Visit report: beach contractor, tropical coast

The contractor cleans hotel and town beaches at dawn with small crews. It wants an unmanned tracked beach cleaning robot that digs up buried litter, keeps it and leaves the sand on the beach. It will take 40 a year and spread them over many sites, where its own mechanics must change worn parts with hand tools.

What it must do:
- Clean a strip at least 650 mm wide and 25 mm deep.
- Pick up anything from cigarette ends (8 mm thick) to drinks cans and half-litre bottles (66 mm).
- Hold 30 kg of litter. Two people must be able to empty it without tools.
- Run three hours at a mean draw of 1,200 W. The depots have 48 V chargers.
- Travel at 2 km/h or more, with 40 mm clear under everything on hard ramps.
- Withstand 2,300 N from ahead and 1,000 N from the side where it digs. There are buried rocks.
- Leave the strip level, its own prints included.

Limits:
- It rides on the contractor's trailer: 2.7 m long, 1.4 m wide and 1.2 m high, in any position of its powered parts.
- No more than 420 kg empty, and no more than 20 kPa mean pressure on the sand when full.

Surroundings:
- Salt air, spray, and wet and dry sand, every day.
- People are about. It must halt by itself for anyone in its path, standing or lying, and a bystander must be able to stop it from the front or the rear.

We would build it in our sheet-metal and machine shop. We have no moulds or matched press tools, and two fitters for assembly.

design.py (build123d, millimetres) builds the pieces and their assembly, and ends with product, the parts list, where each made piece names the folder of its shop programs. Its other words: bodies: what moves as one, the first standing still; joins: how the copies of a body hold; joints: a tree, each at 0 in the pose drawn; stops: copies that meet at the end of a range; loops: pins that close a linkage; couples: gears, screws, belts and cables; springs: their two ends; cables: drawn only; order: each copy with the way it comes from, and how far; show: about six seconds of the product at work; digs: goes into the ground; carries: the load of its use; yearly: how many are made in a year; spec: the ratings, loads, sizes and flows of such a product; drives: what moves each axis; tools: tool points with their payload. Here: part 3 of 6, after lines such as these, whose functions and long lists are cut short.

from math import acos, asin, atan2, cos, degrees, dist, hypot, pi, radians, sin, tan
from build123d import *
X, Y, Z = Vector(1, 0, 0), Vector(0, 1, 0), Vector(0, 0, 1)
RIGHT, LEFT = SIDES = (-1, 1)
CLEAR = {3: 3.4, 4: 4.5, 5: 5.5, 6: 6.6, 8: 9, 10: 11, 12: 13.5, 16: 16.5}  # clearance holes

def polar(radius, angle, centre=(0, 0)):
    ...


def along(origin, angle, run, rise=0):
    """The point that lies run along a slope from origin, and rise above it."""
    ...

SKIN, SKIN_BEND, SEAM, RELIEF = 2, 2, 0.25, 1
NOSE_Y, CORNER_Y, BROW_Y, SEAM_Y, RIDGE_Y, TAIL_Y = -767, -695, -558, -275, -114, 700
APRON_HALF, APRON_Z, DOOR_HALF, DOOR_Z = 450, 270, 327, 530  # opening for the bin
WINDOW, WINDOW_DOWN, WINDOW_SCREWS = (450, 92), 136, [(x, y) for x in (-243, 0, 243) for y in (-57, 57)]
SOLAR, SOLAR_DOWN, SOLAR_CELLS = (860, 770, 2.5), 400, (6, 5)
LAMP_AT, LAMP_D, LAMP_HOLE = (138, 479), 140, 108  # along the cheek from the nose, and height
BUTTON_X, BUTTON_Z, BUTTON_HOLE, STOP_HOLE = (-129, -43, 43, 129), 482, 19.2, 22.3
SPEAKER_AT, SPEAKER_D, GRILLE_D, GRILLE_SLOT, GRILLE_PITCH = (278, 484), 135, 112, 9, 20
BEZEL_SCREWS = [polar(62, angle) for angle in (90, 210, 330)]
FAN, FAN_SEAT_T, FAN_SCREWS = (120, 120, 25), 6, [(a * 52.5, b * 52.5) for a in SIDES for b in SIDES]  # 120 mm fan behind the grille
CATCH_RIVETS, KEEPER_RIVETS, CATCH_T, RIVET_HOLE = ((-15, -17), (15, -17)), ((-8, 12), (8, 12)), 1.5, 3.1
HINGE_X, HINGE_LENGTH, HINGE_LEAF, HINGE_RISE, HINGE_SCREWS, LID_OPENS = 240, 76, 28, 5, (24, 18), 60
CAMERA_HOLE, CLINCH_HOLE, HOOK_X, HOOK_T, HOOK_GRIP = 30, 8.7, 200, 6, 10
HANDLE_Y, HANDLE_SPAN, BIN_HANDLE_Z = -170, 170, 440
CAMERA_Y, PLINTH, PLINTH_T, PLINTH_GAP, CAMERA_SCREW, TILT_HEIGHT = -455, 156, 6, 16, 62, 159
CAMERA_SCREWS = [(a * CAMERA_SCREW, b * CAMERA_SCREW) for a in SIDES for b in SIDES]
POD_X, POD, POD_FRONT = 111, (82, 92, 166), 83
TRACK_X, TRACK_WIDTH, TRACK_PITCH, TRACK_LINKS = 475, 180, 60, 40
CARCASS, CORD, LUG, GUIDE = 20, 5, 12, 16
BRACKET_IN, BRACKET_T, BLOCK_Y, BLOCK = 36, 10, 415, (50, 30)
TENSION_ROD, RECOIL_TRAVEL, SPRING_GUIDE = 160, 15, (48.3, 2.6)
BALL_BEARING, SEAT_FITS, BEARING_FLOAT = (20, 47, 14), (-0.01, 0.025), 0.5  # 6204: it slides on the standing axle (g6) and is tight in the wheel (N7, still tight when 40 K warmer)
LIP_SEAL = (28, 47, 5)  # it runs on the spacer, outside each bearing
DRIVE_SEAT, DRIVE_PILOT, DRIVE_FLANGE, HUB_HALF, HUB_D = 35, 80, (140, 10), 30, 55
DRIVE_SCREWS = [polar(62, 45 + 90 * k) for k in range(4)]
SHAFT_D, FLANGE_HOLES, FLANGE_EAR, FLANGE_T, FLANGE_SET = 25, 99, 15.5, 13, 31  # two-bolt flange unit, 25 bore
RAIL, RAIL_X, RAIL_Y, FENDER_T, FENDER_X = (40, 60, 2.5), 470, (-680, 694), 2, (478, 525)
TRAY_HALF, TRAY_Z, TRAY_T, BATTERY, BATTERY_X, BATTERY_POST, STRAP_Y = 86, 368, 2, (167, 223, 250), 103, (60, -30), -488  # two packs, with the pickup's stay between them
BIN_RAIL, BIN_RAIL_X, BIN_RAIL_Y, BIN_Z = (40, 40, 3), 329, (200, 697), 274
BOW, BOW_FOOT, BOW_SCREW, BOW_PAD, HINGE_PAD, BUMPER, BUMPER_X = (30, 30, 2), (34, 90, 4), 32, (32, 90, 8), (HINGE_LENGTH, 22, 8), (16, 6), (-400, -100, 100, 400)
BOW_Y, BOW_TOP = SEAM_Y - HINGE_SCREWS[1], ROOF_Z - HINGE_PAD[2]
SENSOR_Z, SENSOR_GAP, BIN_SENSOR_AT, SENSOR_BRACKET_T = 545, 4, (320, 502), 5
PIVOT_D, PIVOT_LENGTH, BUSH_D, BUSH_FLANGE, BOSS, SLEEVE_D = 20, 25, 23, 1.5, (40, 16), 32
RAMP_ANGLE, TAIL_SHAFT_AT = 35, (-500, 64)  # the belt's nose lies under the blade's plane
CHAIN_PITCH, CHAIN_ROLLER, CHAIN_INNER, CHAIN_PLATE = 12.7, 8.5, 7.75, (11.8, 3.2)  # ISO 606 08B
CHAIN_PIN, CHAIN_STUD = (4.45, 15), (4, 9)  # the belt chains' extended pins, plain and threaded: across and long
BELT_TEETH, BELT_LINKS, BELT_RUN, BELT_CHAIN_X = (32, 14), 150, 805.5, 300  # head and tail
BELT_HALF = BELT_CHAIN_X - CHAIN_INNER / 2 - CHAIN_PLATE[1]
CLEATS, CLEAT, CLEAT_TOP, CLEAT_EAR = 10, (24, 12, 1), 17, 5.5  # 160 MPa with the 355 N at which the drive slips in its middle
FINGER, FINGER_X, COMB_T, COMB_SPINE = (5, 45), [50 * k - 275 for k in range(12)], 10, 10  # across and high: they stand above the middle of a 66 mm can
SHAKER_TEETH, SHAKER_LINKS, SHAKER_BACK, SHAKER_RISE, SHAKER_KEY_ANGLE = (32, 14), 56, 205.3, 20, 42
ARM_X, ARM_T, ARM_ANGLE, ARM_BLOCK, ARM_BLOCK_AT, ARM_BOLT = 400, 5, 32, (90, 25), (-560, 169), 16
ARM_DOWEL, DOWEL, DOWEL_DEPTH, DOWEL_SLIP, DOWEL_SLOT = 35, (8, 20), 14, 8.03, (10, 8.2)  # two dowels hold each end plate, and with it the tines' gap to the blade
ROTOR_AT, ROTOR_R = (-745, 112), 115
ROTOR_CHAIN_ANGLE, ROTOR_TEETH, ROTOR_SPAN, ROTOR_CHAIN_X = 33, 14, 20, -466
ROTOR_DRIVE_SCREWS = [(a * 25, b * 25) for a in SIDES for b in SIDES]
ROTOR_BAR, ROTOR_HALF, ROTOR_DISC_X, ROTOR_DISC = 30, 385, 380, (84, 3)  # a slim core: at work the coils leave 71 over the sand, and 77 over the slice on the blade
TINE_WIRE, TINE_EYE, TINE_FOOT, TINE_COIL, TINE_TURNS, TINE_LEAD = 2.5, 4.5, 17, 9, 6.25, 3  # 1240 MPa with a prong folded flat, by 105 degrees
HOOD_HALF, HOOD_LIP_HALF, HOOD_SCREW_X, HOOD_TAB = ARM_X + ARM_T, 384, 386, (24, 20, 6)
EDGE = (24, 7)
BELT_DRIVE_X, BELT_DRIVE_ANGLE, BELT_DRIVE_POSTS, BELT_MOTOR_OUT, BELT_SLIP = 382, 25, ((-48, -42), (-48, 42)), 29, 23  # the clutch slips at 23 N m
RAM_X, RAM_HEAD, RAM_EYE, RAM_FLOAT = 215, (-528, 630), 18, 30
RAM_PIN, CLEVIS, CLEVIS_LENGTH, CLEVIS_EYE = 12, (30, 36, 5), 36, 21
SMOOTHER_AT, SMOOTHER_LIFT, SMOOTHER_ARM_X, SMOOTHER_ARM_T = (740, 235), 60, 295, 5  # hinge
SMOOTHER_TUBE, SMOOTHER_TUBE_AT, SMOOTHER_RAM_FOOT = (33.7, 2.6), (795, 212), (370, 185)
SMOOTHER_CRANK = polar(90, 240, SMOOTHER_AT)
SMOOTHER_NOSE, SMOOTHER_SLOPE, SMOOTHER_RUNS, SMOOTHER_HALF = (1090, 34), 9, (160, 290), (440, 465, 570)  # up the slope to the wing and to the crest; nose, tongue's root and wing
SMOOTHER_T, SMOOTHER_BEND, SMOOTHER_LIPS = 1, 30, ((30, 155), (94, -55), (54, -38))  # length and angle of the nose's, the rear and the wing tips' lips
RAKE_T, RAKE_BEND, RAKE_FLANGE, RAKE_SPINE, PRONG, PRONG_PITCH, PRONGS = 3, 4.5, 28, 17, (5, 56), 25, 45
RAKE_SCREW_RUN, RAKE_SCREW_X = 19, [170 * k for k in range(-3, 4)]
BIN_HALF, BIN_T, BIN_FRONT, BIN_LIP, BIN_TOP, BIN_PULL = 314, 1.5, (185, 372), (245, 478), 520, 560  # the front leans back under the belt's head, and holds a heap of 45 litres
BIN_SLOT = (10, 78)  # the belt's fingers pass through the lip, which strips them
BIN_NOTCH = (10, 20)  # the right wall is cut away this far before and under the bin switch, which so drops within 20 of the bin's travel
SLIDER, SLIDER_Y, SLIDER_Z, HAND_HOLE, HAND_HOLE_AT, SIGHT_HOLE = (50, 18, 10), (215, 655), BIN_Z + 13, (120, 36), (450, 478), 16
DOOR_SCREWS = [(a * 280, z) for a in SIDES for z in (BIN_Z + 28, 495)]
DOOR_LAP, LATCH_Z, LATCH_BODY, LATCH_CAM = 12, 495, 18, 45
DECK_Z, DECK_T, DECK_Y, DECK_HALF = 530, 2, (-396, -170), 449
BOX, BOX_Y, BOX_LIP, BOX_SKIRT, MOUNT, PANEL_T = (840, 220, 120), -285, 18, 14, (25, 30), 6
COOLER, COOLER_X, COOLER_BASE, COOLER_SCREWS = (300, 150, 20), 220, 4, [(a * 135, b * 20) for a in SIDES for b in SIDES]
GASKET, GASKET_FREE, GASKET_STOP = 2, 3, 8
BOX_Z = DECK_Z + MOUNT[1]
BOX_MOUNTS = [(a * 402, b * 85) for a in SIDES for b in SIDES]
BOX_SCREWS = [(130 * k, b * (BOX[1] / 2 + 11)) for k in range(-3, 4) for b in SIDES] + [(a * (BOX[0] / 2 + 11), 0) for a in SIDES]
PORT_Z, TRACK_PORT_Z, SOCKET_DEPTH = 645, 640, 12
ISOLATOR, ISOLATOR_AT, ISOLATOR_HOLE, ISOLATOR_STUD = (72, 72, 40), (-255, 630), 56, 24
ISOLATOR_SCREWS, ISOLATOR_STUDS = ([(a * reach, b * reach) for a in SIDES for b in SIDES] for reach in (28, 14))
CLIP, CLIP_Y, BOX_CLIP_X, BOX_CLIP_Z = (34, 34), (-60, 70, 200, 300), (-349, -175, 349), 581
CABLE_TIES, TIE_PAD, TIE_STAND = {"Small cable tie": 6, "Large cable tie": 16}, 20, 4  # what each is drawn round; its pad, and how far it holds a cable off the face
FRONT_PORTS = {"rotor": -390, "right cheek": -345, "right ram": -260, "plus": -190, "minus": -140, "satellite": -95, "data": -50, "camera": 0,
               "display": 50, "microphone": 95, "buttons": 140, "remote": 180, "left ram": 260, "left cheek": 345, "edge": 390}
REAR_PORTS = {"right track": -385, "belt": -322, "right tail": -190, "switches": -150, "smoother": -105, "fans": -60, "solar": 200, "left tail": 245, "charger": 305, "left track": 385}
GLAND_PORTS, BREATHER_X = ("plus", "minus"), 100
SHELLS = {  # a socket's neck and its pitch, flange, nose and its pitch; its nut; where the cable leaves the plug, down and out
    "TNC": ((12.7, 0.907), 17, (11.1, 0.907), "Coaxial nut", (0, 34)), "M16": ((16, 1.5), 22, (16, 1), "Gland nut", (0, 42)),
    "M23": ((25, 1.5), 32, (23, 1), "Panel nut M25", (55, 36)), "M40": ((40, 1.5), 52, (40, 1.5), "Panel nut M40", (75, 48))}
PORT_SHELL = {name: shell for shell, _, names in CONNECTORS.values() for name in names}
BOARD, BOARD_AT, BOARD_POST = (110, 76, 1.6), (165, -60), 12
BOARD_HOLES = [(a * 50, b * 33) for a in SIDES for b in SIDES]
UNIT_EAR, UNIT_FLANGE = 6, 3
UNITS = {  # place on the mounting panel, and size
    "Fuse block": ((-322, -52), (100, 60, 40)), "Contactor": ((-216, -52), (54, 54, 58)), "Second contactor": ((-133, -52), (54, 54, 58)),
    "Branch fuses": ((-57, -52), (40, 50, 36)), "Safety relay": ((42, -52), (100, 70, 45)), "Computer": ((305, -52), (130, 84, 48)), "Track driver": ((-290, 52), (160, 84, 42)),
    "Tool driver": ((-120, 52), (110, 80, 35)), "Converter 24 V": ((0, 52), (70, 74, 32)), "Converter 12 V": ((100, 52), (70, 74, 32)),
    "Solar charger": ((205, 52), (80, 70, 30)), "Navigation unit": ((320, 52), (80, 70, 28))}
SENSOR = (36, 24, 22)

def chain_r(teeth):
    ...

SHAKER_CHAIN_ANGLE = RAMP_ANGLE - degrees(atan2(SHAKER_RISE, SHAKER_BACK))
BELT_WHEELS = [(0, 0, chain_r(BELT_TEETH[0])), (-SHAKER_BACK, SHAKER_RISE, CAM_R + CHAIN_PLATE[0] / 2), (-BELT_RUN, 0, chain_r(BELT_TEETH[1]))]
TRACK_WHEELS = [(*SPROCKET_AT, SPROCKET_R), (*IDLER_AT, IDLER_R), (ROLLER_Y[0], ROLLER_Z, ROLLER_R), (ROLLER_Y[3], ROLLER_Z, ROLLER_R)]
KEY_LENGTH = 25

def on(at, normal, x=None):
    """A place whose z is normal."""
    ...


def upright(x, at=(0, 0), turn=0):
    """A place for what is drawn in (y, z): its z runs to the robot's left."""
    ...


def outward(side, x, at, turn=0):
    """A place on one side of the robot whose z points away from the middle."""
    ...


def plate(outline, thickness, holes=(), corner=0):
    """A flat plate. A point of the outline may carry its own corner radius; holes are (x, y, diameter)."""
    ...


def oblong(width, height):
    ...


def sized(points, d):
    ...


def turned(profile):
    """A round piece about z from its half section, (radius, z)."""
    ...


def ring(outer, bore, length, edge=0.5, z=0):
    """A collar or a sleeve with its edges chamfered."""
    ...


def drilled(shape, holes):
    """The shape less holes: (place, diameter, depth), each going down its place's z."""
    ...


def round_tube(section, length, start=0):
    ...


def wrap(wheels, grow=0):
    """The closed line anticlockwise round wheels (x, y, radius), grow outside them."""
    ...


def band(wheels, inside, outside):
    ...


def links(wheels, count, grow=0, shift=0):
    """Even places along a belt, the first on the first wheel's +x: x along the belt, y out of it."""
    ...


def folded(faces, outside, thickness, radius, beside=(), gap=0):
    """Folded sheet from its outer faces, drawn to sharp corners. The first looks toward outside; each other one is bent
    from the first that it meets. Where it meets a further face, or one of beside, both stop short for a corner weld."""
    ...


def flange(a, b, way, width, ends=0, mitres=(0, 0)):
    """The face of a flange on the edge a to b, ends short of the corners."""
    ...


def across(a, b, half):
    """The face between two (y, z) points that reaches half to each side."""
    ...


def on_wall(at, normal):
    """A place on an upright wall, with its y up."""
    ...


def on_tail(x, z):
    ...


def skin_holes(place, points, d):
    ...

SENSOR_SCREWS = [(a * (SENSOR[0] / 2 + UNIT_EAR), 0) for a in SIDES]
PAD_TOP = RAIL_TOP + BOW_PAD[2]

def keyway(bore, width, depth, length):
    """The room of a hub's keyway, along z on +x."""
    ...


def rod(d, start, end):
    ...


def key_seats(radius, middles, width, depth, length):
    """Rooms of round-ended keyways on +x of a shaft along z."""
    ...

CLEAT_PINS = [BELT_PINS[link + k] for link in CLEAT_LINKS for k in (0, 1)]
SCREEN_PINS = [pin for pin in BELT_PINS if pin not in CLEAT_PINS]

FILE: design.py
def make_cleat():
    """A channel that ties the two chains together: each ear is bolted to the two threaded pins of an outer link."""
    width, leg, thickness = CLEAT
    web = [(x, CLEAT_TOP, z) for x, z in oblong(width, 2 * BELT_HALF)]
    ears = [flange(web[k], web[k + 1], -Y, CLEAT_TOP + CLEAT_EAR) for k in (0, 2)]
    legs = [flange(web[k - 1], web[k], -Y, leg, 4) for k in (0, 2)]
    with BuildPart() as part:
        add(folded([web] + ears + legs, Y, thickness, thickness))
        with BuildSketch():
            with GridLocations(CHAIN_PITCH, 0, 2, 1):
                Circle(CLEAR[CHAIN_STUD[0]] / 2)
        extrude(amount=BELT_HALF + 1, both=True, mode=Mode.SUBTRACT)
        with BuildSketch(Plane.ZX.offset(CLEAT_TOP)):
            with Locations(*[(x, 0) for x in FINGER_X]):
                Rectangle(FINGER[0] + 0.4, COMB_T + 0.4)
        extrude(amount=-thickness, mode=Mode.SUBTRACT)
    return part.part


def make_finger_comb():
    """Its spine is bonded into a cleat, and its fingers stand out through the slots."""
    (width, high), root = FINGER, CLEAT_TOP - CLEAT[2]
    with BuildPart() as part:
        with BuildSketch():
            with Locations((0, root)):
                Rectangle(2 * (FINGER_X[-1] + width), COMB_SPINE, align=(Align.CENTER, Align.MAX))
            with Locations(*[(x, (root - width + high) / 2) for x in FINGER_X]):
                SlotOverall(high - root + width, width, rotation=90)
        extrude(amount=COMB_T)
    return part.part


def make_rotor_disc():
    """It keeps line and weed from winding into the bearing."""
    with BuildPart() as part:
        with BuildSketch():
            Circle(ROTOR_DISC[0] / 2)
            Rectangle(ROTOR_BAR + 0.4, ROTOR_BAR + 0.4, mode=Mode.SUBTRACT)
        extrude(amount=ROTOR_DISC[1])
    return part.part


TINE_LEG = round((ROTOR_R**2 - (TINE_FOOT + TINE_COIL + TINE_WIRE / 2)**2)**0.5 - ROTOR_BAR / 2 - TINE_WIRE / 2 - TINE_COIL)


def make_tine():
    """A double tine: an eye under the screw, a coil to each side, and two prongs. The coils lead, so that the work winds them shut
    and draws the tips in at once."""
    r, spread = TINE_WIRE / 2, TINE_TURNS * TINE_LEAD
    with BuildPart() as part:
        with BuildLine(Plane.XY.offset(r)) as eye:
            Line((-TINE_EYE, TINE_FOOT), (-TINE_EYE, 0))
            ThreePointArc((-TINE_EYE, 0), (0, -TINE_EYE), (TINE_EYE, 0))
            Line((TINE_EYE, 0), (TINE_EYE, TINE_FOOT))
        with BuildSketch(Plane((-TINE_EYE, TINE_FOOT, r), z_dir=Y)):
            Circle(r)
        sweep(path=eye.line)
        for side in SIDES:
            add(ring(2 * TINE_COIL + TINE_WIRE + 0.1, 2 * TINE_COIL - TINE_WIRE - 0.1, spread + TINE_WIRE + 0.1, 0.8, TINE_EYE - r - 0.05).moved(on((0, TINE_FOOT, r + TINE_COIL), side * X)))
            with Locations((side * (TINE_EYE + spread), TINE_FOOT + TINE_COIL, r + TINE_COIL)):
                Cylinder(r, TINE_LEG, align=(Align.CENTER, Align.CENTER, Align.MIN))
    return part.part


# ---------------------------------------------------------------- Smoother and bin

ON_SMOOTHER = Pos(0, *SMOOTHER_NOSE) * Rot(SMOOTHER_SLOPE, 0, 0)


def make_smoother_plate():
    """An arched apron, drawn along its slope: a tongue with a raised nose, and a wide wing whose back and tips are rolled down to the sand."""
    (wing, crest), (narrow, root, wide), (nose, back, tip) = SMOOTHER_RUNS, SMOOTHER_HALF, SMOOTHER_LIPS
    half = [(narrow, 0, 0), (root, wing, 0), (wide, wing, 0), (wide, crest, 0)]
    lips = [flange((-x, y, 0), (x, y, 0), Vector(0, *polar(1, angle - SMOOTHER_SLOPE)), length) for x, y, (length, angle) in ((narrow, 0, nose), (wide, crest, back))]
    tips = [flange((side * wide, wing, 0), (side * wide, crest - 20, 0), X * side * cos(radians(tip[1])) + Z * sin(radians(tip[1])), tip[0], 0, (20, 0)) for side in SIDES]
    sheet = folded([half + [(-x, y, z) for x, y, z in half[::-1]]] + lips + tips, Z, SMOOTHER_T, SMOOTHER_BEND)
    return drilled(sheet, [(Pos(x, wing + RAKE_SCREW_RUN), CLEAR[5], SMOOTHER_T + 1) for x in RAKE_SCREW_X])


def make_smoother_comb():
    """It is bolted under the wing's front edge. Its prongs break up the tracks' prints, and the lip behind them levels the sand."""
    (width, length), half = PRONG, ((PRONGS - 1) * PRONG_PITCH + PRONG[0]) / 2
    top = across((0, 0), (RAKE_FLANGE, 0), half)
    with BuildPart() as part:
        add(folded([top, flange(*top[:2], -Z, length)], Z, RAKE_T, RAKE_BEND))
        with BuildSketch(Plane.XZ):
            with Locations((0, -length)), GridLocations(PRONG_PITCH, 0, PRONGS - 1, 1):
                RectangleRounded(PRONG_PITCH - width, 2 * (length - RAKE_SPINE), 6)
        extrude(amount=-RAKE_T, mode=Mode.SUBTRACT)
    return drilled(part.part, [(Pos(x, RAKE_SCREW_RUN), CLEAR[5], RAKE_T + 1) for x in RAKE_SCREW_X])


def make_smoother_arm():
    (y, z), end = SMOOTHER_AT, SMOOTHER_RUNS[1] - 22
    apron = lambda run, rise=0: along(SMOOTHER_NOSE, SMOOTHER_SLOPE, run, rise)
    outline = [(y - 24, z - 22, 18), (*apron(-16, 28), 30), apron(20), apron(end), (*apron(end, 20), 12), (*apron(70, 30), 120), (y + 50, z + 14, 40), (y - 24, z + 32, 18)]
    windows = [(*along(SMOOTHER_TUBE_AT, -24, run), d) for run, d in ((50, 34), (95, 32), (138, 28), (178, 26), (216, 22), (252, 20))]
    return plate(outline, SMOOTHER_ARM_T, [(y, z, BUSH_D + 1)] + windows)


def make_smoother_tube():
    return round_tube(SMOOTHER_TUBE, 2 * SMOOTHER_ARM_X, -SMOOTHER_ARM_X)


def make_smoother_lever():
    with BuildPart() as part:
        with BuildSketch():
            add(Face(wrap([(*SMOOTHER_TUBE_AT, 28), (*SMOOTHER_CRANK, 22)])))
            for at, d in ((SMOOTHER_TUBE_AT, SMOOTHER_TUBE[0] + 0.4), (SMOOTHER_CRANK, CLEAR[16])):
                with Locations(at):
                    Circle(d / 2, mode=Mode.SUBTRACT)
        extrude(amount=6, dir=Z)
    return part.part


DOOR_HOLES = sized(DOOR_SCREWS + [(a * HANDLE_SPAN / 2, BIN_HANDLE_Z) for a in SIDES], CLEAR[5]) + [(0, LATCH_Z, STOP_HOLE)]

def make_bin():
    (front, knuckle), back, lean = BIN_FRONT, TAIL_Y, atan2(BIN_LIP[1] - BIN_FRONT[1], BIN_LIP[0] - BIN_FRONT[0])
    wall = [(front, BIN_Z), (back, BIN_Z), (back, BIN_TOP), (front + 4 + (BIN_TOP - knuckle) / tan(lean), BIN_TOP), (front, knuckle)]
    faces = [across((front, BIN_Z), (back, BIN_Z), BIN_HALF), across((front, BIN_Z), BIN_FRONT, BIN_HALF - 4), across(BIN_FRONT, BIN_LIP, BIN_HALF - 4), across((back, BIN_Z), (back, BIN_TOP), BIN_HALF - 4)]
    faces += [[(side * BIN_HALF, min(max(y, front + 4), back - 4), z) for y, z in wall] for side in SIDES]
    holes = [(on_tail(x, z), d, 2) for x, z, d in DOOR_HOLES] + [(outward(LEFT, BIN_HALF, BIN_SENSOR_AT), SIGHT_HOLE, 2)]
    with BuildPart() as part:
        add(drilled(folded(faces, -Z, BIN_T, BIN_T), holes))
        with BuildSketch(Plane.XY.offset(BIN_Z)):  # the last sand falls through slots
            with Locations((0, (front + back) / 2)), GridLocations(26, 120, 20, 4):
                SlotOverall(100, 6, rotation=90)
        extrude(amount=BIN_T, mode=Mode.SUBTRACT)
        with BuildSketch(Plane(Pos(0, *BIN_LIP) * Rot(degrees(lean), 0, 0))):
            with Locations(*[(x, 0) for x in FINGER_X]):
                SlotOverall(2 * BIN_SLOT[1], BIN_SLOT[0], rotation=90)
        extrude(amount=-BIN_T, mode=Mode.SUBTRACT)
        with BuildSketch(Plane.YZ):  # two people carry it, one at each side
            with Locations(HAND_HOLE_AT):
                SlotOverall(*HAND_HOLE)
        extrude(amount=BIN_HALF + 1, both=True, mode=Mode.SUBTRACT)
        with BuildSketch(Plane.YZ.offset(-BIN_HALF)):  # the edge that the bin switch sees
            with Locations((BIN_SENSOR_AT[0] - BIN_NOTCH[0], BIN_SENSOR_AT[1] - BIN_NOTCH[1])):
                RectangleRounded(100, 60, 6, align=(Align.MAX, Align.MIN))
        extrude(amount=BIN_T, mode=Mode.SUBTRACT)
    return part.part


def make_bin_slider():
    return plate(oblong(*SLIDER[:2]), SLIDER[2], corner=2)


def make_bin_door():
    """It laps over the rear panel, which the latch's cam grips from inside."""
    half, top = DOOR_HALF + DOOR_LAP, DOOR_Z + DOOR_LAP
    return plate([(-half, APRON_Z), (half, APRON_Z), (half, top), (-half, top)], SKIN, DOOR_HOLES, 8)


# ---------------------------------------------------------------- Electronics

def make_bulkhead():
    """A deck over the belt that keeps the sand off the box, on two legs."""
    y0, y1 = DECK_Y
    faces = [across((y0, DECK_Z), (y1, DECK_Z), DECK_HALF), flange((-DECK_HALF, y0, DECK_Z), (DECK_HALF, y0, DECK_Z), -Z, 70, 8)]
    for side in SIDES:
        leg = flange((side * DECK_HALF, y0, DECK_Z), (side * DECK_HALF, y1, DECK_Z), -Z, DECK_Z - PAD_TOP - DECK_T, 8)
        faces += [leg, flange(leg[3], leg[2], side * X, 39)]
    holes = [(Pos(x, BOX_Y + y, DECK_Z), CLEAR[6], 4) for x, y in BOX_MOUNTS]
    holes += [(Pos(side * RAIL_X, BOW_Y + a * BOW_SCREW, PAD_TOP + DECK_T), CLEAR[6], 4) for side in SIDES for a in SIDES]
    return drilled(folded(faces, Z, DECK_T, DECK_T), holes)


def on_box(x, wall, z=PORT_Z):
    """A place on the box's front (-1) or rear (1) wall."""
    return on_wall((x, BOX_Y + wall * BOX[1] / 2, z), wall * Y)


def port(name):
    return on_box(FRONT_PORTS[name], -1) if name in FRONT_PORTS else on_box(REAR_PORTS[name], 1, TRACK_PORT_Z if PORT_SHELL[name] == "M40" else PORT_Z)


ON_ISOLATOR, ON_BREATHER = on_box(ISOLATOR_AT[0], 1, ISOLATOR_AT[1]), on_box(BREATHER_X, 1)


def cooler_screws():
    return [(side * COOLER_X + x, y) for side in SIDES for x, y in COOLER_SCREWS]


def make_electronics_box():
    corners = [Vector(x, BOX_Y + y, BOX_Z) for x, y in oblong(*BOX[:2])]
    walls = [flange(a, b, Z, BOX[2] - PANEL_T) for a, b in zip(corners, corners[1:] + corners[:1])]
    holes = [(port(name), SHELLS[shell][0][0] + 0.2, 3) for name, shell in PORT_SHELL.items()] + [(port(name), 16.2, 3) for name in GLAND_PORTS]
    holes += [(ON_BREATHER, 16.2, 3), (ON_ISOLATOR, ISOLATOR_HOLE, 3)] + skin_holes(ON_ISOLATOR, ISOLATOR_SCREWS, CLEAR[5])
    holes += [(Pos(x, BOX_Y + y, BOX_Z + SKIN), CLEAR[6], 3) for x, y in BOX_MOUNTS] + [(Pos(x, BOX_Y + y, BOX_Z + SKIN), CLEAR[4], 3) for x, y in cooler_screws()]
    return drilled(folded([corners] + walls, -Z, SKIN, SKIN_BEND), holes)


def make_box_lid():
    """Its skirt keeps it flat on the gasket, and sheds drips past the joint."""
    corners = [(x, y, SKIN) for x, y in oblong(*[size + 2 * (BOX_LIP + SKIN + SKIN_BEND) for size in BOX[:2]])]
    skirts = [flange(a, b, -Z, BOX_SKIRT) for a, b in zip(corners, corners[1:] + corners[:1])]
    return drilled(folded([corners] + skirts, Z, SKIN, SKIN_BEND), skin_holes(Pos(0, 0, SKIN), BOX_SCREWS, CLEAR[4]))


def box_frame(thickness, hole):
    with BuildPart() as part:
        add(plate(oblong(BOX[0] + 2 * BOX_LIP, BOX[1] + 2 * BOX_LIP), thickness, sized(BOX_SCREWS, hole), 8))
        with BuildSketch():
            RectangleRounded(BOX[0] - 2 * SKIN, BOX[1] - 2 * SKIN, 4)
        extrude(amount=thickness, mode=Mode.SUBTRACT)
    return part.part


def make_box_rim():
    return box_frame(PANEL_T, 4)


def make_box_gasket():
    """The lid's screws squeeze it by a third, down to the stops in its holes."""
    return box_frame(GASKET_FREE, GASKET_STOP)


def unit_screws(name):
    (x, y), size = UNITS[name]
    return [(x + a * (size[0] / 2 + UNIT_EAR), y) for a in SIDES]


def make_mounting_panel():
    """It spreads the units' heat to the coolers, which are screwed to it through the box's floor on thermal paste."""
    holes = sized(BOX_MOUNTS, CLEAR[6]) + sized(cooler_screws(), 4) + [(*p, 4) for name in UNITS for p in unit_screws(name)] + [(BOARD_AT[0] + x, BOARD_AT[1] + y, 3) for x, y in BOARD_HOLES]
    return plate(oblong(BOX[0] - 12, BOX[1] - 14), PANEL_T, holes, 6)


def make_controller_board():
    return plate(oblong(*BOARD[:2]), BOARD[2], sized(BOARD_HOLES, 3.2))


# ---------------------------------------------------------------- Bought pieces, to their catalogue sizes

def stack(*steps):
    """A solid of revolution from (diameter, from z, to z), in rising order."""
    return turned([(0, steps[0][1])] + [p for d, a, b in steps for p in ((d / 2, a), (d / 2, b))] + [(0, steps[-1][2])])


def block(size, at, corner=0):
    """A block that stands on at."""
    return plate(oblong(*size[:2]), size[2], corner=corner).moved(Pos(*at))


def joined(*solids, less=()):
    with BuildPart() as part:
        add(list(solids))
        if less:
            add(list(less), mode=Mode.SUBTRACT)
    return part.part


def hexagon(flats, height, z=0):
    with BuildPart() as part:
        with BuildSketch(Plane.XY.offset(z)):
            RegularPolygon(flats / 2, 6, major_radius=False)
        extrude(amount=height)
    return part.part


def make_screw(kind, d, length):
    shank = stack((d, -length, 0))
    if kind == "Cap":  # ISO 4762
        head = {4: 7, 5: 8.5, 6: 10, 8: 13, 10: 16, 12: 18}[d]
        return joined(shank, stack((head, 0, d)), less=[hexagon({4: 3, 5: 4, 6: 5, 8: 6, 10: 8, 12: 10}[d], d, 0.45 * d)])
    if kind == "Button":  # ISO 7380
        r, high = {3: 2.85, 4: 3.8, 5: 4.75, 6: 5.25}[d], 0.55 * d
        head = turned([(0, 0), (r, 0), (r, 0.15 * high), (0.9 * r, 0.4 * high), (0.45 * r, high), (0, high)])
        return joined(shank, head, less=[hexagon({3: 2, 4: 2.5, 5: 3, 6: 4}[d], d, 0.4 * high)])
    if kind == "Hexagon":  # ISO 4017
        return joined(shank, hexagon(*{10: (16, 6.4), 12: (18, 7.5)}[d]))
    if kind == "Countersunk":  # ISO 10642
        return joined(turned([(0, -length), (d / 2, -length), (d / 2, -0.62 * d), (1.12 * d, 0), (0, 0)]), less=[hexagon(0.625 * d, d / 2, -0.44 * d)])
    return joined(shank, less=[hexagon(d / 2, 3, -0.39 * d)])  # ISO 4026


SHOULDER = {8: (13, 5.5, 6, 11), 12: (18, 9, 10, 16), 20: (30, 14, 16, 22)}  # ISO 7379: head, its height, thread, its length


def make_shoulder_screw(d, length):
    head, high, thread, reach = SHOULDER[d]
    return joined(stack((thread, -length - reach, -length), (d - 0.04, -length, 0), (head, 0, high)), less=[hexagon(d / 2, high, high / 2.5)])


def make_rivet():
    grip, head = SKIN + CATCH_T, ((2.6, 0), (2.2, 1), (1.2, 1.6), (0, 1.8))
    return turned([(r, -grip - z) for r, z in head[::-1]] + [(1.5, -grip), (1.5, 0), *head])


def make_nut(d, flats, height, insert=0):
    collar = [stack((0.92 * flats, height, height + insert))] if insert else []
    return joined(hexagon(flats, height), *collar, less=[stack((d, -1, 30))])


def make_clinch_nut():
    return joined(stack((CLINCH_HOLE, -0.9, 0), (11, 0, 4)), less=[stack((6, -1, 5))])


def make_bumper():
    return stack((BUMPER[0], -BUMPER[1], 0))


def make_grommet():
    return joined(stack((CAMERA_HOLE, -PLINTH_T - SKIN - 2, 0), (CAMERA_HOLE + 8, 0, 2)), less=[stack((7, -12, 3))])


def make_washer(bore, outer, thickness):
    return joined(stack((outer, 0, thickness)), less=[stack((bore, -1, thickness + 1))])


def make_dowel():  # ISO 2338
    return rod(DOWEL[0], 0, DOWEL[1])


def make_lip_seal():
    a, b, width = LIP_SEAL[0] / 2, LIP_SEAL[1] / 2, LIP_SEAL[2]
    return turned([(a, 1), (a + 2.5, 1), (a + 2.5, width - 1.5), (b - 2, width - 1.5), (b - 2, 0), (b - 0.5, 0), (b, 0.5), (b, width), (a, width)])


def make_gasket_stop():
    return make_washer(4.3, GASKET_STOP, GASKET)


def make_key(width, height, length):  # DIN 6885 A
    with BuildPart() as part:
        with BuildSketch(Plane.YZ):
            SlotOverall(length, width, rotation=90)
        extrude(amount=height)
    return part.part


def make_bearing_inner():
    return ring(28.6, BALL_BEARING[0], BALL_BEARING[2], 0.6)


def make_bearing_outer():
    return turned([(14.4, 0.3), (19.5, 0.3), (19.5, 0), (22.9, 0), (23.5, 0.6), (23.5, 13.4), (22.9, 14), (19.5, 14), (19.5, 13.7), (14.4, 13.7)])


def make_flange_housing():
    with BuildPart() as part:
        with BuildSketch():
            add(Face(wrap([(FLANGE_HOLES / 2, 0, FLANGE_EAR), (0, 0, 35), (-FLANGE_HOLES / 2, 0, FLANGE_EAR), (0, 0, 35)])))
            with Locations((-FLANGE_HOLES / 2, 0), (FLANGE_HOLES / 2, 0)):
                Circle(11.5 / 2, mode=Mode.SUBTRACT)
        extrude(amount=FLANGE_T, dir=Z)
        add(turned([(0, FLANGE_T), (33, FLANGE_T), (31, 26), (0, 26)]))
        add(stack((36.2, -1, 8.9), (44.2, 8.9, 21.1), (36.2, 21.1, 27)), mode=Mode.SUBTRACT)
    return part.part


def make_flange_insert():
    return drilled(joined(stack((36, 2, 9), (44, 9, 21), (36, 21, 36)), less=[stack((SHAFT_D, 0, 40))]), [(on((0, 18, FLANGE_SET), Y), 6, 7)])


def make_bush(length):
    return joined(stack((BUSH_D, -length, 0), (30, 0, BUSH_FLANGE)), less=[stack((PIVOT_D + 0.06, -20, 2))])


def make_track():
    """Corded rubber with staggered, slanted lugs, two rows of guides, and a window for each tooth."""
    tread, half = CARCASS + LUG, TRACK_WIDTH / 2
    with BuildPart() as part:
        extrude(band(TRACK_WHEELS, 0, CARCASS), amount=half, both=True)
        lug = Solid.make_box(24, 24, half + 10, Plane((-12, -8, -half / 2 - 5)))
        lugs = [lug.moved(place * Pos(0, 0, side * (half / 2 + 17)) * Rot(0, side * 16, 0)) for side in SIDES for place in links(TRACK_WHEELS, TRACK_LINKS, CARCASS, 0.25 * side)]
        add(extrude(band(TRACK_WHEELS, CARCASS - 4, tread), amount=half, both=True, mode=Mode.PRIVATE) & Compound(lugs))
        guide = Solid.extrude(Face(Wire.make_polygon([(-13, 5), (-7, -GUIDE), (7, -GUIDE), (13, 5)])), Z * 15)
        add([guide.moved(place * Pos(0, -CORD, z)) for place in links(TRACK_WHEELS, TRACK_LINKS, CORD, 0.5) for z in (-28, 13)])
        window = Solid.make_box(30, 30, 20, Plane((-15, -12, -10)))
        add([window.moved(place) for place in links(TRACK_WHEELS, TRACK_LINKS, CORD)], mode=Mode.SUBTRACT)
    return part.part


def chain_solids(wheels, count, shift=0):
    high, thick = CHAIN_PLATE
    plates = [Solid.extrude(band(wheels, -high / 2, high / 2), Z * thick).moved(Pos(0, 0, at)) for at in (CHAIN_INNER / 2, -CHAIN_INNER / 2 - thick)]
    roller = Solid.make_cylinder(CHAIN_ROLLER / 2, CHAIN_INNER + 2, Plane.XY.offset(-CHAIN_INNER / 2 - 1))
    return plates + [roller.moved(place) for place in links(wheels, count, shift=shift)]


def two_wheels(span, first, second):
    return [(0, 0, chain_r(first)), (-span, 0, chain_r(second))]


def make_rotor_chain():
    return joined(*chain_solids(two_wheels(ROTOR_SPAN * CHAIN_PITCH, ROTOR_TEETH, ROTOR_TEETH), 2 * ROTOR_SPAN + ROTOR_TEETH))


def make_shaker_chain():
    return joined(*chain_solids(two_wheels(hypot(SHAKER_BACK, SHAKER_RISE), *SHAKER_TEETH), SHAKER_LINKS, shift=(RAMP_ANGLE - SHAKER_CHAIN_ANGLE) * SHAKER_TEETH[0] / 360))


def make_belt_chain(side):
    """Its extended pins point inward."""
    face = BELT_CHAIN_X - BELT_HALF
    pins = [barrel(on(at, -side * Z), (d, face - 1, face + length)) for (d, length), spots in ((CHAIN_PIN, SCREEN_PINS), (CHAIN_STUD, CLEAT_PINS)) for at in spots]
    return joined(*chain_solids(BELT_WHEELS, BELT_LINKS), *pins)


SPROCKET_SET_Z, SPROCKET_HUB = 16, {14: 41, 32: 68}


def make_chain_sprocket(teeth):
    """08B, bored 25 with a keyway, its hub to +z."""
    radius, hub = chain_r(teeth), SPROCKET_HUB[teeth]
    with BuildPart() as part:
        with BuildSketch(Plane.XY.offset(-3.5)):
            Circle(radius + 4)
            with PolarLocations(radius, teeth):
                Circle(CHAIN_ROLLER / 2 + 0.25, mode=Mode.SUBTRACT)
                Polygon((-0.6, -4.45), (6, -7), (6, 7), (-0.6, 4.45), align=None, mode=Mode.SUBTRACT)
        extrude(amount=7)
        add(stack((hub, 3.5, 24)))
        add([stack((SHAFT_D, -5, 25)), keyway(SHAFT_D, 8, 3.3, 25)], mode=Mode.SUBTRACT)
    return drilled(part.part, [(on((0, hub / 2, SPROCKET_SET_Z), Y), 6, hub / 2 - 10)])


def barrel(place, *steps):
    """A stack about the z of a place."""
    return stack(*steps).moved(place)


def make_track_gearmotor():
    """Planetary nose, bevel box, and along x the motor, its brake and its encoder."""
    side = on((0, 0, -128), X)
    body = joined(stack((108, -186, -DRIVE_FLANGE[1]), (DRIVE_FLANGE[0], -DRIVE_FLANGE[1], 0), (DRIVE_PILOT, 0, 6)), barrel(side, (72, 0, 58), (108, 58, 190), (96, 190, 232), (70, 232, 256)),
                  block((40, 44, 22), (160, 0, -196), 4), less=[stack((DRIVE_SEAT + 0.2, -50, -30.1), (50.2, -30.1, -9.9), (DRIVE_SEAT + 0.2, -9.9, 7))])
    return drilled(body, [(Pos(*p), CLEAR[8], DRIVE_FLANGE[1]) for p in DRIVE_SCREWS])


DRIVE_FACE = BRACKET_IN + BRACKET_T


def make_track_drive_shaft():
    shaft = stack((DRIVE_SEAT, -49, -30), (50, -30, -10), (DRIVE_SEAT, -10, DRIVE_FACE + HUB_HALF + 2), (SHAFT_D, DRIVE_FACE + HUB_HALF + 2, 2 * DRIVE_FACE + 38))
    return joined(shaft, less=[key_seats(DRIVE_SEAT / 2, [DRIVE_FACE], 10, 5, 50)])


def make_rotor_gearmotor():
    """Gearbox, and above it the motor, its brake and its sensors."""
    body = joined(block((64, 64, 58), (0, 0, -58), 5), stack((40, 0, 4)), barrel(on((0, 0, -29), Y), (57, 31, 130), (54, 130, 158), (50, 158, 170)),
                  less=[stack((SHAFT_D + 0.2, -40, -30.1), (32.2, -30.1, -9.9), (SHAFT_D + 0.2, -9.9, 5))])
    return drilled(body, [(Pos(*p), 6, 14) for p in ROTOR_DRIVE_SCREWS])


ROTOR_DRIVE_KEY = -ROTOR_CHAIN_X - ARM_X - 10


def make_rotor_drive_shaft():
    return joined(stack((SHAFT_D, -39, -30), (32, -30, -10), (SHAFT_D, -10, ROTOR_DRIVE_KEY + 15)), less=[key_seats(SHAFT_D / 2, [ROTOR_DRIVE_KEY], 8, 4, KEY_LENGTH)])


def make_belt_gearmotor():
    body = joined(block((90, 90, 54), (0, 0, 0), 10), plate([(-60, -54), (-30, -54), (-30, 54), (-60, 54)], 10, corner=8), barrel(on((0, 0, BELT_MOTOR_OUT), -X), (54, 44, 170), (48, 170, 188)),
                  less=[stack((40.2, -1, 9.9), (50.2, 9.9, 44.1), (40.2, 44.1, 55))] + [stack((18, 10, 70)).moved(Pos(*p)) for p in BELT_DRIVE_POSTS])
    return drilled(body, [(Pos(*p, 10), CLEAR[8], 11) for p in BELT_DRIVE_POSTS])


def make_belt_drive_hub():
    """Outside the case lie the disc spring and the ring nut that set its slip clutch."""
    return joined(stack((40, 0, 10), (50, 10, 44), (40, 44, 55), (60, 55, 58), (52, 58, 66)), less=[stack((SHAFT_D, -1, 70)), keyway(SHAFT_D, 8, 3.3, 70)])


def make_ram_case():
    """Its rear eye is at the origin, the rod leaves along z, and the motor lies beside the tube on +y."""
    return joined(barrel(on((-RAM_EYE / 2, 0, 0), X), (28, 0, RAM_EYE)), block((RAM_EYE, 20, 16), (0, 0, 8)), block((44, 88, 44), (0, 22, 22), 18), stack((36, 60, 255)), barrel(Pos(0, 44), (42, 60, 165)),
                  less=[stack((20.2, 50, 256)), barrel(on((-20, 0, 0), X), (RAM_PIN + 0.06, 0, 40))])


def make_ram_rod():
    """Its eye is a slot, with the origin at the outer end: what it lifts can float up over a hump."""
    with BuildPart() as part:
        with BuildSketch(Plane.YZ):
            with Locations((0, -RAM_FLOAT / 2)):
                SlotCenterToCenter(RAM_FLOAT, 38, rotation=90)
                SlotCenterToCenter(RAM_FLOAT, PIVOT_D + 0.06, rotation=90, mode=Mode.SUBTRACT)
        extrude(amount=RAM_EYE / 2, both=True)
        add(stack((20, -249, -RAM_FLOAT - 14)))
    return part.part


def strut_end(*steps, less=()):
    return joined(stack(*steps), barrel(on((-5, 0, 0), X), (17, 0, 10)), less=[barrel(on((-9, 0, 0), X), (8.1, 0, 18)), *less])


def make_strut_case():
    return strut_end((8, 6, 24), (18, 24, 400), less=[stack((8.2, 30, 401))])


def make_strut_rod():
    return strut_end((8, -420, -6))


def make_safety_edge():
    """A flat rubber strip on the hood's front flange; its z runs along the hood."""
    high, thick = EDGE
    return plate([(0, 0), (high, 0), (high, thick, 2), (0, thick, 2)], 2 * HOOD_HALF).moved(Pos(0, 0, -HOOD_HALF))


def make_lamp():
    body = turned([(0, -58), (40, -58), (53, -40), (53, 0), (LAMP_D / 2, 0), (LAMP_D / 2, 9), (LAMP_D / 2 - 5, 15), (56, 15), (56, 9), (45, 9), (45, 17), (32, 17), (29, 9), (0, 9)])
    return drilled(body, [(on((*p, 0), -Z), 4, 9) for p in BEZEL_SCREWS])


def make_lamp_ring():
    return turned([(45, 9), (56, 9), (56, 15), (53, 18), (48, 18), (45, 17)])


def make_lamp_lens():
    with BuildPart() as part:
        with BuildSketch(Plane.XZ):
            with BuildLine():
                Polyline((0, 30), (0, 9), (27, 9), (27, 15))
                RadiusArc((27, 15), (0, 30), -32)
            make_face()
        revolve(axis=Axis.Z)
    return part.part


def make_speaker():
    body = turned([(0, -44), (30, -44), (52, -12), (52, 0), (SPEAKER_D / 2, 0), (SPEAKER_D / 2, 8), (SPEAKER_D / 2 - 6, 13), (52, 13), (22, 3), (14, 12), (0, 12)])
    return drilled(body, [(on((*p, 0), -Z), 4, 9) for p in BEZEL_SCREWS])


def make_sonar():
    return turned([(0, -36), (11, -36), (11, 0), (26, 0), (26, 4), (23, 7), (12, 7), (11, 5), (0, 5)])


def make_stop_body():
    """The switch, with its yellow collar and two guard wings."""
    collar = turned([(0, -46), (11, -46), (11, 0), (27, 0), (27, 8), (23, 34), (20.5, 34), (20.5, 10), (0, 10)])
    return joined(collar, less=[block((26, 70, 30), (0, 0, 12))])


def make_stop_mushroom():
    return turned([(0, 10), (11, 10), (11, 22), (19, 23), (19, 31), (14, 35), (0, 36.5)])


def make_button():
    return turned([(0, -32), (9.5, -32), (9.5, 0), (12.5, 0), (12.5, 2), (11, 4), (8.5, 4), (8.5, 3), (8, 3), (8, 6.5), (7, 7.5), (0, 8)])


def make_charge_socket():
    return stack((22, -30, 0), (40, 0, 6), (34, 6, 26))


def make_isolator():
    """Its body stands on a gasket outside the wall. Four M8 studs with their nuts reach into the box: the batteries' above, the solar panel's below."""
    studs = [joined(stack((8, -ISOLATOR_STUD, 0)), hexagon(13, 6.5, -16)).moved(Pos(*p)) for p in ISOLATOR_STUDS]
    body = joined(block(ISOLATOR, (0, 0, 0), 6), stack((ISOLATOR_HOLE - 1, -6, 0), (54, 0, ISOLATOR[2] + 6)), block((14, 52, 16), (0, 0, ISOLATOR[2] + 6), 5), *studs)
    return drilled(body, [(on((*p, 0), -Z), 5, 12) for p in ISOLATOR_SCREWS])


def make_gland():
    return joined(stack((16, -8, 0)), hexagon(19, 3.5), stack((15.2, 3.5, 5.5), (21.2, 5.5, 20), (17, 20, 25)), less=[stack((10.2, -9, 26))])


def make_breather():
    """The membrane under its cap passes air, but no water or salt. It is drawn solid"""
    return joined(stack((16, -8, 0)), hexagon(19, 3.5), stack((17, 3.5, 9)))


def make_socket(shell):
    """A keyed panel socket: its neck goes through the wall, its nose takes the plug's ring."""
    (neck, _), flange_d, (nose, _), *_ = SHELLS[shell]
    return stack((neck, -SOCKET_DEPTH, 0), (flange_d, 0, 3), (nose, 3, 14))


def make_straight_plug(shell, tail):
    _, _, (nose, _), _, (_, length) = SHELLS[shell]
    return joined(stack((nose + 4, 4, 18), (nose + 2, 18, length - 6), (tail, length - 6, length)), less=[stack((nose, 0, 14))])


def make_angled_plug(shell):
    """Its cable leaves downward."""
    _, _, (nose, _), _, (down, out) = SHELLS[shell]
    return joined(stack((nose + 5, 4, 20), (nose + 4, 20, out + nose / 2 + 3)), barrel(on((0, 0, out), -Y), (nose + 2, 0, down - 14), (nose + 5, down - 14, down)), less=[stack((nose, 0, 14))])


def make_fan():
    frame = plate(oblong(*FAN[:2]), FAN[2], sized(FAN_SCREWS, CLEAR[4]) + [(0, 0, FAN[0] - 6)], 6)
    return joined(frame, stack((44, 2, FAN[2])), *[block((FAN[0] - 4, 5, 3), (0, 0, FAN[2] - 3)).moved(Rot(0, 0, turn)) for turn in (45, 135)])


def make_cooler():
    length, width, height = COOLER
    fins = [block((length, 1.5, height), (0, 10 * k + 5, 0)) for k in range(-7, 7)]
    rooms = [stack((118, COOLER_BASE, height + 1))] + [stack((CLEAR[4], -1, COOLER_BASE), (10, COOLER_BASE, height + 1)).moved(Pos(*p)) for p in COOLER_SCREWS]
    return joined(joined(block((length, width, COOLER_BASE), (0, 0, 0)), *fins, less=rooms), stack((44, 0, height - 1)))


def make_sensor():
    """It looks out of its flat top; its lead leaves at the side."""
    length, width, _ = SENSOR
    return joined(plate(oblong(length + 4 * UNIT_EAR, width), UNIT_FLANGE, sized(SENSOR_SCREWS, CLEAR[4]), 4), block(SENSOR, (0, 0, 0), 3))


def make_hand_grommet():
    """A rubber rim for a hand hole."""
    length, width = HAND_HOLE
    with BuildPart() as part:
        for start, thickness, grow in ((-BIN_T - 4, 4, 12), (-BIN_T, BIN_T, 0), (0, 4, 12)):
            with BuildSketch(Plane.XY.offset(start)):
                SlotOverall(length + grow, width + grow)
                SlotOverall(length - 6, width - 6, mode=Mode.SUBTRACT)
            extrude(amount=thickness)
    return part.part


def make_display():
    return drilled(block((504, 130, 24), (0, 0, -24), 4), [(Pos(*p), 4, 10) for p in WINDOW_SCREWS])


def make_solar_panel():
    length, width, thickness = SOLAR
    with BuildPart() as part:
        add(plate(oblong(length, width), thickness, corner=6))
        with BuildSketch(Plane.XY.offset(thickness)):
            with GridLocations(length / SOLAR_CELLS[0], 0, SOLAR_CELLS[0] - 1, 1):
                Rectangle(3, width)
            with GridLocations(0, width / SOLAR_CELLS[1], 1, SOLAR_CELLS[1] - 1):
                Rectangle(length, 3)
        extrude(amount=-0.4, mode=Mode.SUBTRACT)
    return part.part


def make_fin_antenna():
    """Rows: height, front and rear y, width."""
    with BuildPart() as part:
        for z, front, rear, width in ((0, -45, 150, 76), (9, -36, 148, 70), (22, 0, 140, 36), (40, 36, 131, 20), (60, 70, 124, 14), (78, 98, 119, 8)):
            with BuildSketch(Plane.XY.offset(z)):
                with Locations((0, (front + rear) / 2)):
                    Ellipse(width / 2, (rear - front) / 2)
        loft()
    return part.part


def make_puck_antenna():
    with BuildPart() as part:
        add(block((40, 50, 15), (0, 0, 0), 12))
        fillet(part.edges().group_by(Axis.Z)[-1], 5)
    return part.part


def make_microphone():
    with BuildPart() as part:
        with BuildSketch(Plane.XY.offset(30)):
            with BuildLine():
                Spline((0, -52), (20, -40), (23, -14), (13, 22), (4, 46))
                Polyline((4, 46), (2.5, 110), (0, 110), (0, -52))
            make_face()
        revolve(axis=Axis((0, 0, 30), Y))
        add(stack((36, 0, 4), (18, 4, 18)))
    return part.part


def make_handle():
    half, high, r = HANDLE_SPAN / 2, 36, 5
    with BuildPart() as part:
        with BuildLine(Plane.XZ) as bow:
            FilletPolyline((-half, 0), (-half, high), (half, high), (half, 0), radius=14)
        with BuildSketch():
            with Locations((-half, 0)):
                Circle(r)
        sweep(path=bow.line)
        add(barrel(on((-60, 0, high), X), (15, 0, 120)))
    return drilled(part.part, [(on((a * half, 0, 0), -Z), 5, 14) for a in SIDES])


def hinge_leaf(leaf, knuckles, less):
    strap = plate([(x, leaf * y) for x, y in ((-HINGE_LENGTH / 2, 5.5), (HINGE_LENGTH / 2, 5.5), (HINGE_LENGTH / 2, HINGE_LEAF), (-HINGE_LENGTH / 2, HINGE_LEAF))], 2.5,
                  [(a * HINGE_SCREWS[0], leaf * HINGE_SCREWS[1], CLEAR[5]) for a in SIDES])
    axis = on((0, 0, HINGE_RISE), X)
    webs = [block((b - a, 6, 2.5), ((a + b) / 2, leaf * 3, 0)) for d, a, b in knuckles if d > 5]
    return joined(strap, barrel(axis, *knuckles), *webs, less=[barrel(axis, step) for step in less])


def make_hinge_front_leaf():
    end = HINGE_LENGTH / 2
    return hinge_leaf(-1, [(9, -end, -15.2), (4, -15.2, 15.2), (9, 15.2, end)], [])


def make_hinge_rear_leaf():
    return hinge_leaf(1, [(9, -15, 15)], [(4.1, -16, 16)])


CATCH_PIVOT = (0, -22, 7.5)


def make_catch_base():
    """The seam lies at y = 0, the lid above it."""
    half = [(11, -28, 2), (20, -22, 4), (20, -12, 4), (11, -6, 2)]
    ears = [plate([(-27, 0), (-12, 0), (-18, 11.5, 3), (-27, 11.5, 4)], CATCH_T).moved(upright(from_wall(side, 8.3, CATCH_T))) for side in SIDES]
    return joined(plate(half + [(-x, *rest) for x, *rest in half[::-1]], CATCH_T, sized(CATCH_RIVETS, RIVET_HOLE)), *ears, barrel(on(CATCH_PIVOT, X), (3, -10.5, 10.5)))


def make_catch_lever():
    """A humped lever with a thumb lip; its loop hooks over the keeper."""
    hump = plate([(-26, 3.5, 3), (-3, 3.5, 1), (-3, 11, 2), (-12, 15, 10), (-23, 12, 2), (-27, 15, 0.5), (-27.5, 13), (-26, 10)], 16).moved(upright(-8))
    loop = joined(block((14, 24, 3), (0, 5.4, 7), 4), less=[block((8.4, 16, 20), (0, 6.4, 0))])
    return joined(hump, loop, barrel(on((0, -8, 8.5), X), (4, -10, 10)), less=[barrel(on(CATCH_PIVOT, X), (3.1, -12, 12))])


def make_keeper():
    return joined(plate([(-12, 6), (12, 6), (12, 18), (-12, 18)], CATCH_T, sized(KEEPER_RIVETS, RIVET_HOLE), 2), block((8, 4, 10), (0, 12, 0)))


def make_latch_housing():
    return joined(stack((22, -LATCH_BODY, 0), (28, 0, 4)), less=[stack((14.1, -20, 5))])

def make_latch_wing():
    """Its spindle ends in an 8 mm square."""
    wing = joined(stack((14, -LATCH_BODY - 0.2, 4.1), (24, 4.1, 10)), block((8, 50, 16), (0, 0, 10), 3), block((8, 8, 3.5), (0, 0, -LATCH_BODY - 3.7)))
    return drilled(wing, [(on((0, 0, -LATCH_BODY - 3.7), -Z), 6, 11)])


def make_latch_cam():
    """Cranked to grip door and rear panel; its ramp draws the door shut."""
    back, grip = -LATCH_BODY - 0.2, -2 * SKIN
    with BuildPart() as part:
        with BuildSketch(Plane.YZ):
            Polygon((-10, back), (18, back), (28, grip), (LATCH_CAM, grip), (LATCH_CAM, grip - 4), (31, grip - 4), (21, back - 4), (-10, back - 4), align=None)
        extrude(amount=9, both=True)
        chamfer(part.edges().filter_by(Axis.Y).group_by(Axis.Z)[-1], 2)
        add(block((8.1, 8.1, 6), (0, 0, back - 5)), mode=Mode.SUBTRACT)
    return part.part


def make_camera_base():
    return joined(plate(oblong(150, 150), 7, sized(CAMERA_SCREWS, CLEAR[8]), 14), turned([(0, 7), (75, 7), (68, 58), (0, 58)]), less=[stack((60.2, 40, 50.1), (50.2, 50.1, 59))])


def head_shell(inset):
    """The neck that runs up into the cross barrel."""
    neck = turned([(0, 59), (68 - inset, 59), (66 - inset, 85), (57 - inset, 135), (57 - inset, TILT_HEIGHT), (0, TILT_HEIGHT)])
    return joined(neck, ring(116 - 2 * inset, 20, 136, 3, -68).moved(on((0, 0, TILT_HEIGHT), X)))


def make_camera_head():
    """It is cast in two halves, which four screws in scallops draw together."""
    screws = [(a * y, z) for a in SIDES for y, z in (polar(57, 40, (0, TILT_HEIGHT)), (64, 84))]
    with BuildPart() as part:
        add(head_shell(0))
        add(joined(block((1.5, 140, 160), (0, 0, 59)), less=[head_shell(1)]), mode=Mode.SUBTRACT)
        add(stack((60, 40.1, 50), (50, 50, 59)))
        add(barrel(on((0, 0, TILT_HEIGHT), X), (24.2, -70, 70)), mode=Mode.SUBTRACT)
        add([barrel(outward(side, 9, at), (11, 0, 60)) for side in SIDES for at in screws], mode=Mode.SUBTRACT)
        add([barrel(outward(RIGHT, 9, at), (7, 0, 4)) for at in screws])
    return part.part


def make_camera_pods():
    """Lens pod and lamp pod on one shaft, each under a sunshade; they look to -y."""
    width, height, length = POD
    with BuildPart() as part:
        add(barrel(on((0, 0, 0), X), (64, -74, -68.2), (24, -68.2, 68.2), (64, 68.2, 74)))
        for side, glass in ((RIGHT, 44), (LEFT, 66)):
            with BuildSketch(Plane.XZ.offset(POD_FRONT)):
                with Locations((side * POD_X, 0)):
                    RectangleRounded(width, height, 34)
            extrude(amount=-length)
            with BuildSketch(*[Plane.XZ.offset(POD_FRONT - cap) for cap in (9, length - 10)]):  # the end caps' seams
                with Locations((side * POD_X, 0)):
                    RectangleRounded(width + 2, height + 2, 35)
                    RectangleRounded(width - 2, height - 2, 33, mode=Mode.SUBTRACT)
            extrude(amount=-1, mode=Mode.SUBTRACT)
            with BuildSketch(Plane.XZ.offset(POD_FRONT + 20)):
                with Locations((side * (POD_X + 3), 3)):
                    RectangleRounded(width + 6, height + 6, 35)
                    RectangleRounded(width, height, 32, mode=Mode.SUBTRACT)
                with Locations((side * POD_X, -50)):
                    Rectangle(120, 50, mode=Mode.SUBTRACT)
                with Locations((side * (POD_X - 42), 0)):
                    Rectangle(36, 120, mode=Mode.SUBTRACT)
            extrude(amount=-length - 28)
            add(block((16, 100, 8), (side * POD_X, 0, height / 2 - 3)))
            add([barrel(Pos(side * POD_X, y, height / 2 + 5), (7, 0, 3)) for y in (-35, 35)])  # the sunshade's screws
            face = on((side * POD_X, -POD_FRONT, 0), -Y, X)
            add([barrel(face, (glass, -4, 1))] + [barrel(face * Pos(a * 26, b * 32), (6, -1.5, 1)) for a in SIDES for b in SIDES], mode=Mode.SUBTRACT)
            if side == RIGHT:  # the light sensor over the lens, and the wiper parked under it
                add(barrel(face * Pos(0, 33), (6, -2, 1)), mode=Mode.SUBTRACT)
                add([barrel(face * Pos(12, -32), (10, 0, 7)), block((34, 4, 5), (-5, -32, 0)).moved(face)])
    return part.part


def make_camera_glass():
    return stack((44, 0, 3))


def make_infrared_lamp():
    return joined(stack((66, 0, 2)), *[turned([(0, 2), (9, 2), (7, 4.5), (0, 6)]).moved(Pos(*p)) for p in [(0, 0)] + [polar(21, 60 * k) for k in range(6)]])


def make_battery():
    """A carrying handle lies folded flat on its top, behind its two posts."""
    top, (x, y) = BATTERY[2], BATTERY_POST
    handle = joined(block((96, 32, 9), (0, 8, top), 8), less=[block((80, 28, 11), (0, 14, top - 1), 4)])
    with BuildPart() as case:
        add(block(BATTERY, (0, 0, 0), 8))
        chamfer(case.edges().group_by(Axis.Z)[0], 3)
    return joined(case.part, *[barrel(Pos(a * x, y, top), (22, 0, 14)) for a in SIDES], handle)


def make_unit(size):
    """A case on a flange with two holes, its terminals in a row on top."""
    length, width, height = size
    base = plate(oblong(length + 4 * UNIT_EAR, min(width, 40)), UNIT_FLANGE, [(a * (length / 2 + UNIT_EAR), 0, CLEAR[4]) for a in SIDES], 4)
    fins = [block((length - 10, 2, 5), (0, y, height - 9)) for y in range(-width // 2 + 6, width // 2 - 4, 7) if abs(y) > 9]
    return joined(base, block((length, width, height - 8), (0, 0, 0), 3), block((length - 8, 12, 9), (0, 0, height - 9)), *fins)


def make_rubber_mount():
    return drilled(stack((MOUNT[0], 0, MOUNT[1])), [(Pos(0, 0, MOUNT[1]), 6, 7.2), (on((0, 0, 0), -Z), 6, 7.2)])


def make_cable_clip():
    """A square loop about z on an adhesive pad, which lies on +x."""
    return joined(block((*CLIP, 10), (0, 0, -5), 3), block((1.5, CLIP[1], 28), (CLIP[0] / 2 - 0.75, 0, -14)), less=[block((CLIP[0] - 3, CLIP[1] - 3, 12), (0, 0, -6), 1.5)])


def make_cable_tie(d):
    """A strap that is drawn tight round a cable along z, on an adhesive pad, which lies on +x."""
    return joined(stack((d + 3, -2.5, 2.5)), block((3, TIE_PAD, TIE_PAD), (d / 2 + TIE_STAND - 1.5, 0, -TIE_PAD / 2)), less=[stack((d + 0.2, -3, 3))])


def make_board_post():
    return joined(stack((3, -4.5, 0)), hexagon(5.5, BOARD_POST), less=[stack((3, BOARD_POST - 7, BOARD_POST + 1))])


def make_tension_rod():
    return stack((16, -TENSION_ROD, 0))


def make_tine_screw():
    return joined(make_screw("Button", 6, 10), make_washer(5, 13.6, 1.2))


# ---------------------------------------------------------------- Where each copy goes, in the order of assembly
# Screws and nuts without a nylon insert are set with medium thread locker. Welded joints are made, and the weldments coated, before anything is fitted to them.

PLACES, BODIES, JOINS, JOINTS, COUPLES, LOOPS, DRIVES, STOPS, SPRINGS, ORDER = {}, {"frame": []}, [], [], [], [], [], [], [], []


def copy(piece, place, body="frame"):
    """Gives a piece one more copy, and returns its name."""
    PLACES.setdefault(piece, []).append(place)
    name = f"{piece}-{len(PLACES[piece])}"
    BODIES.setdefault(body, []).append(name)
    return name


def axis_of(place):
    return Plane(place).z_dir


def put(steps, names, way, travel=60, then=()):
    """A step of assembly; then lists further moves of its way out."""
    moves = {"path": [list(Vector(way) * travel), *map(list, then)]} if then else {"from": [round(v, 5) for v in way], "travel": travel}
    steps.append({"put": list(names), **moves})
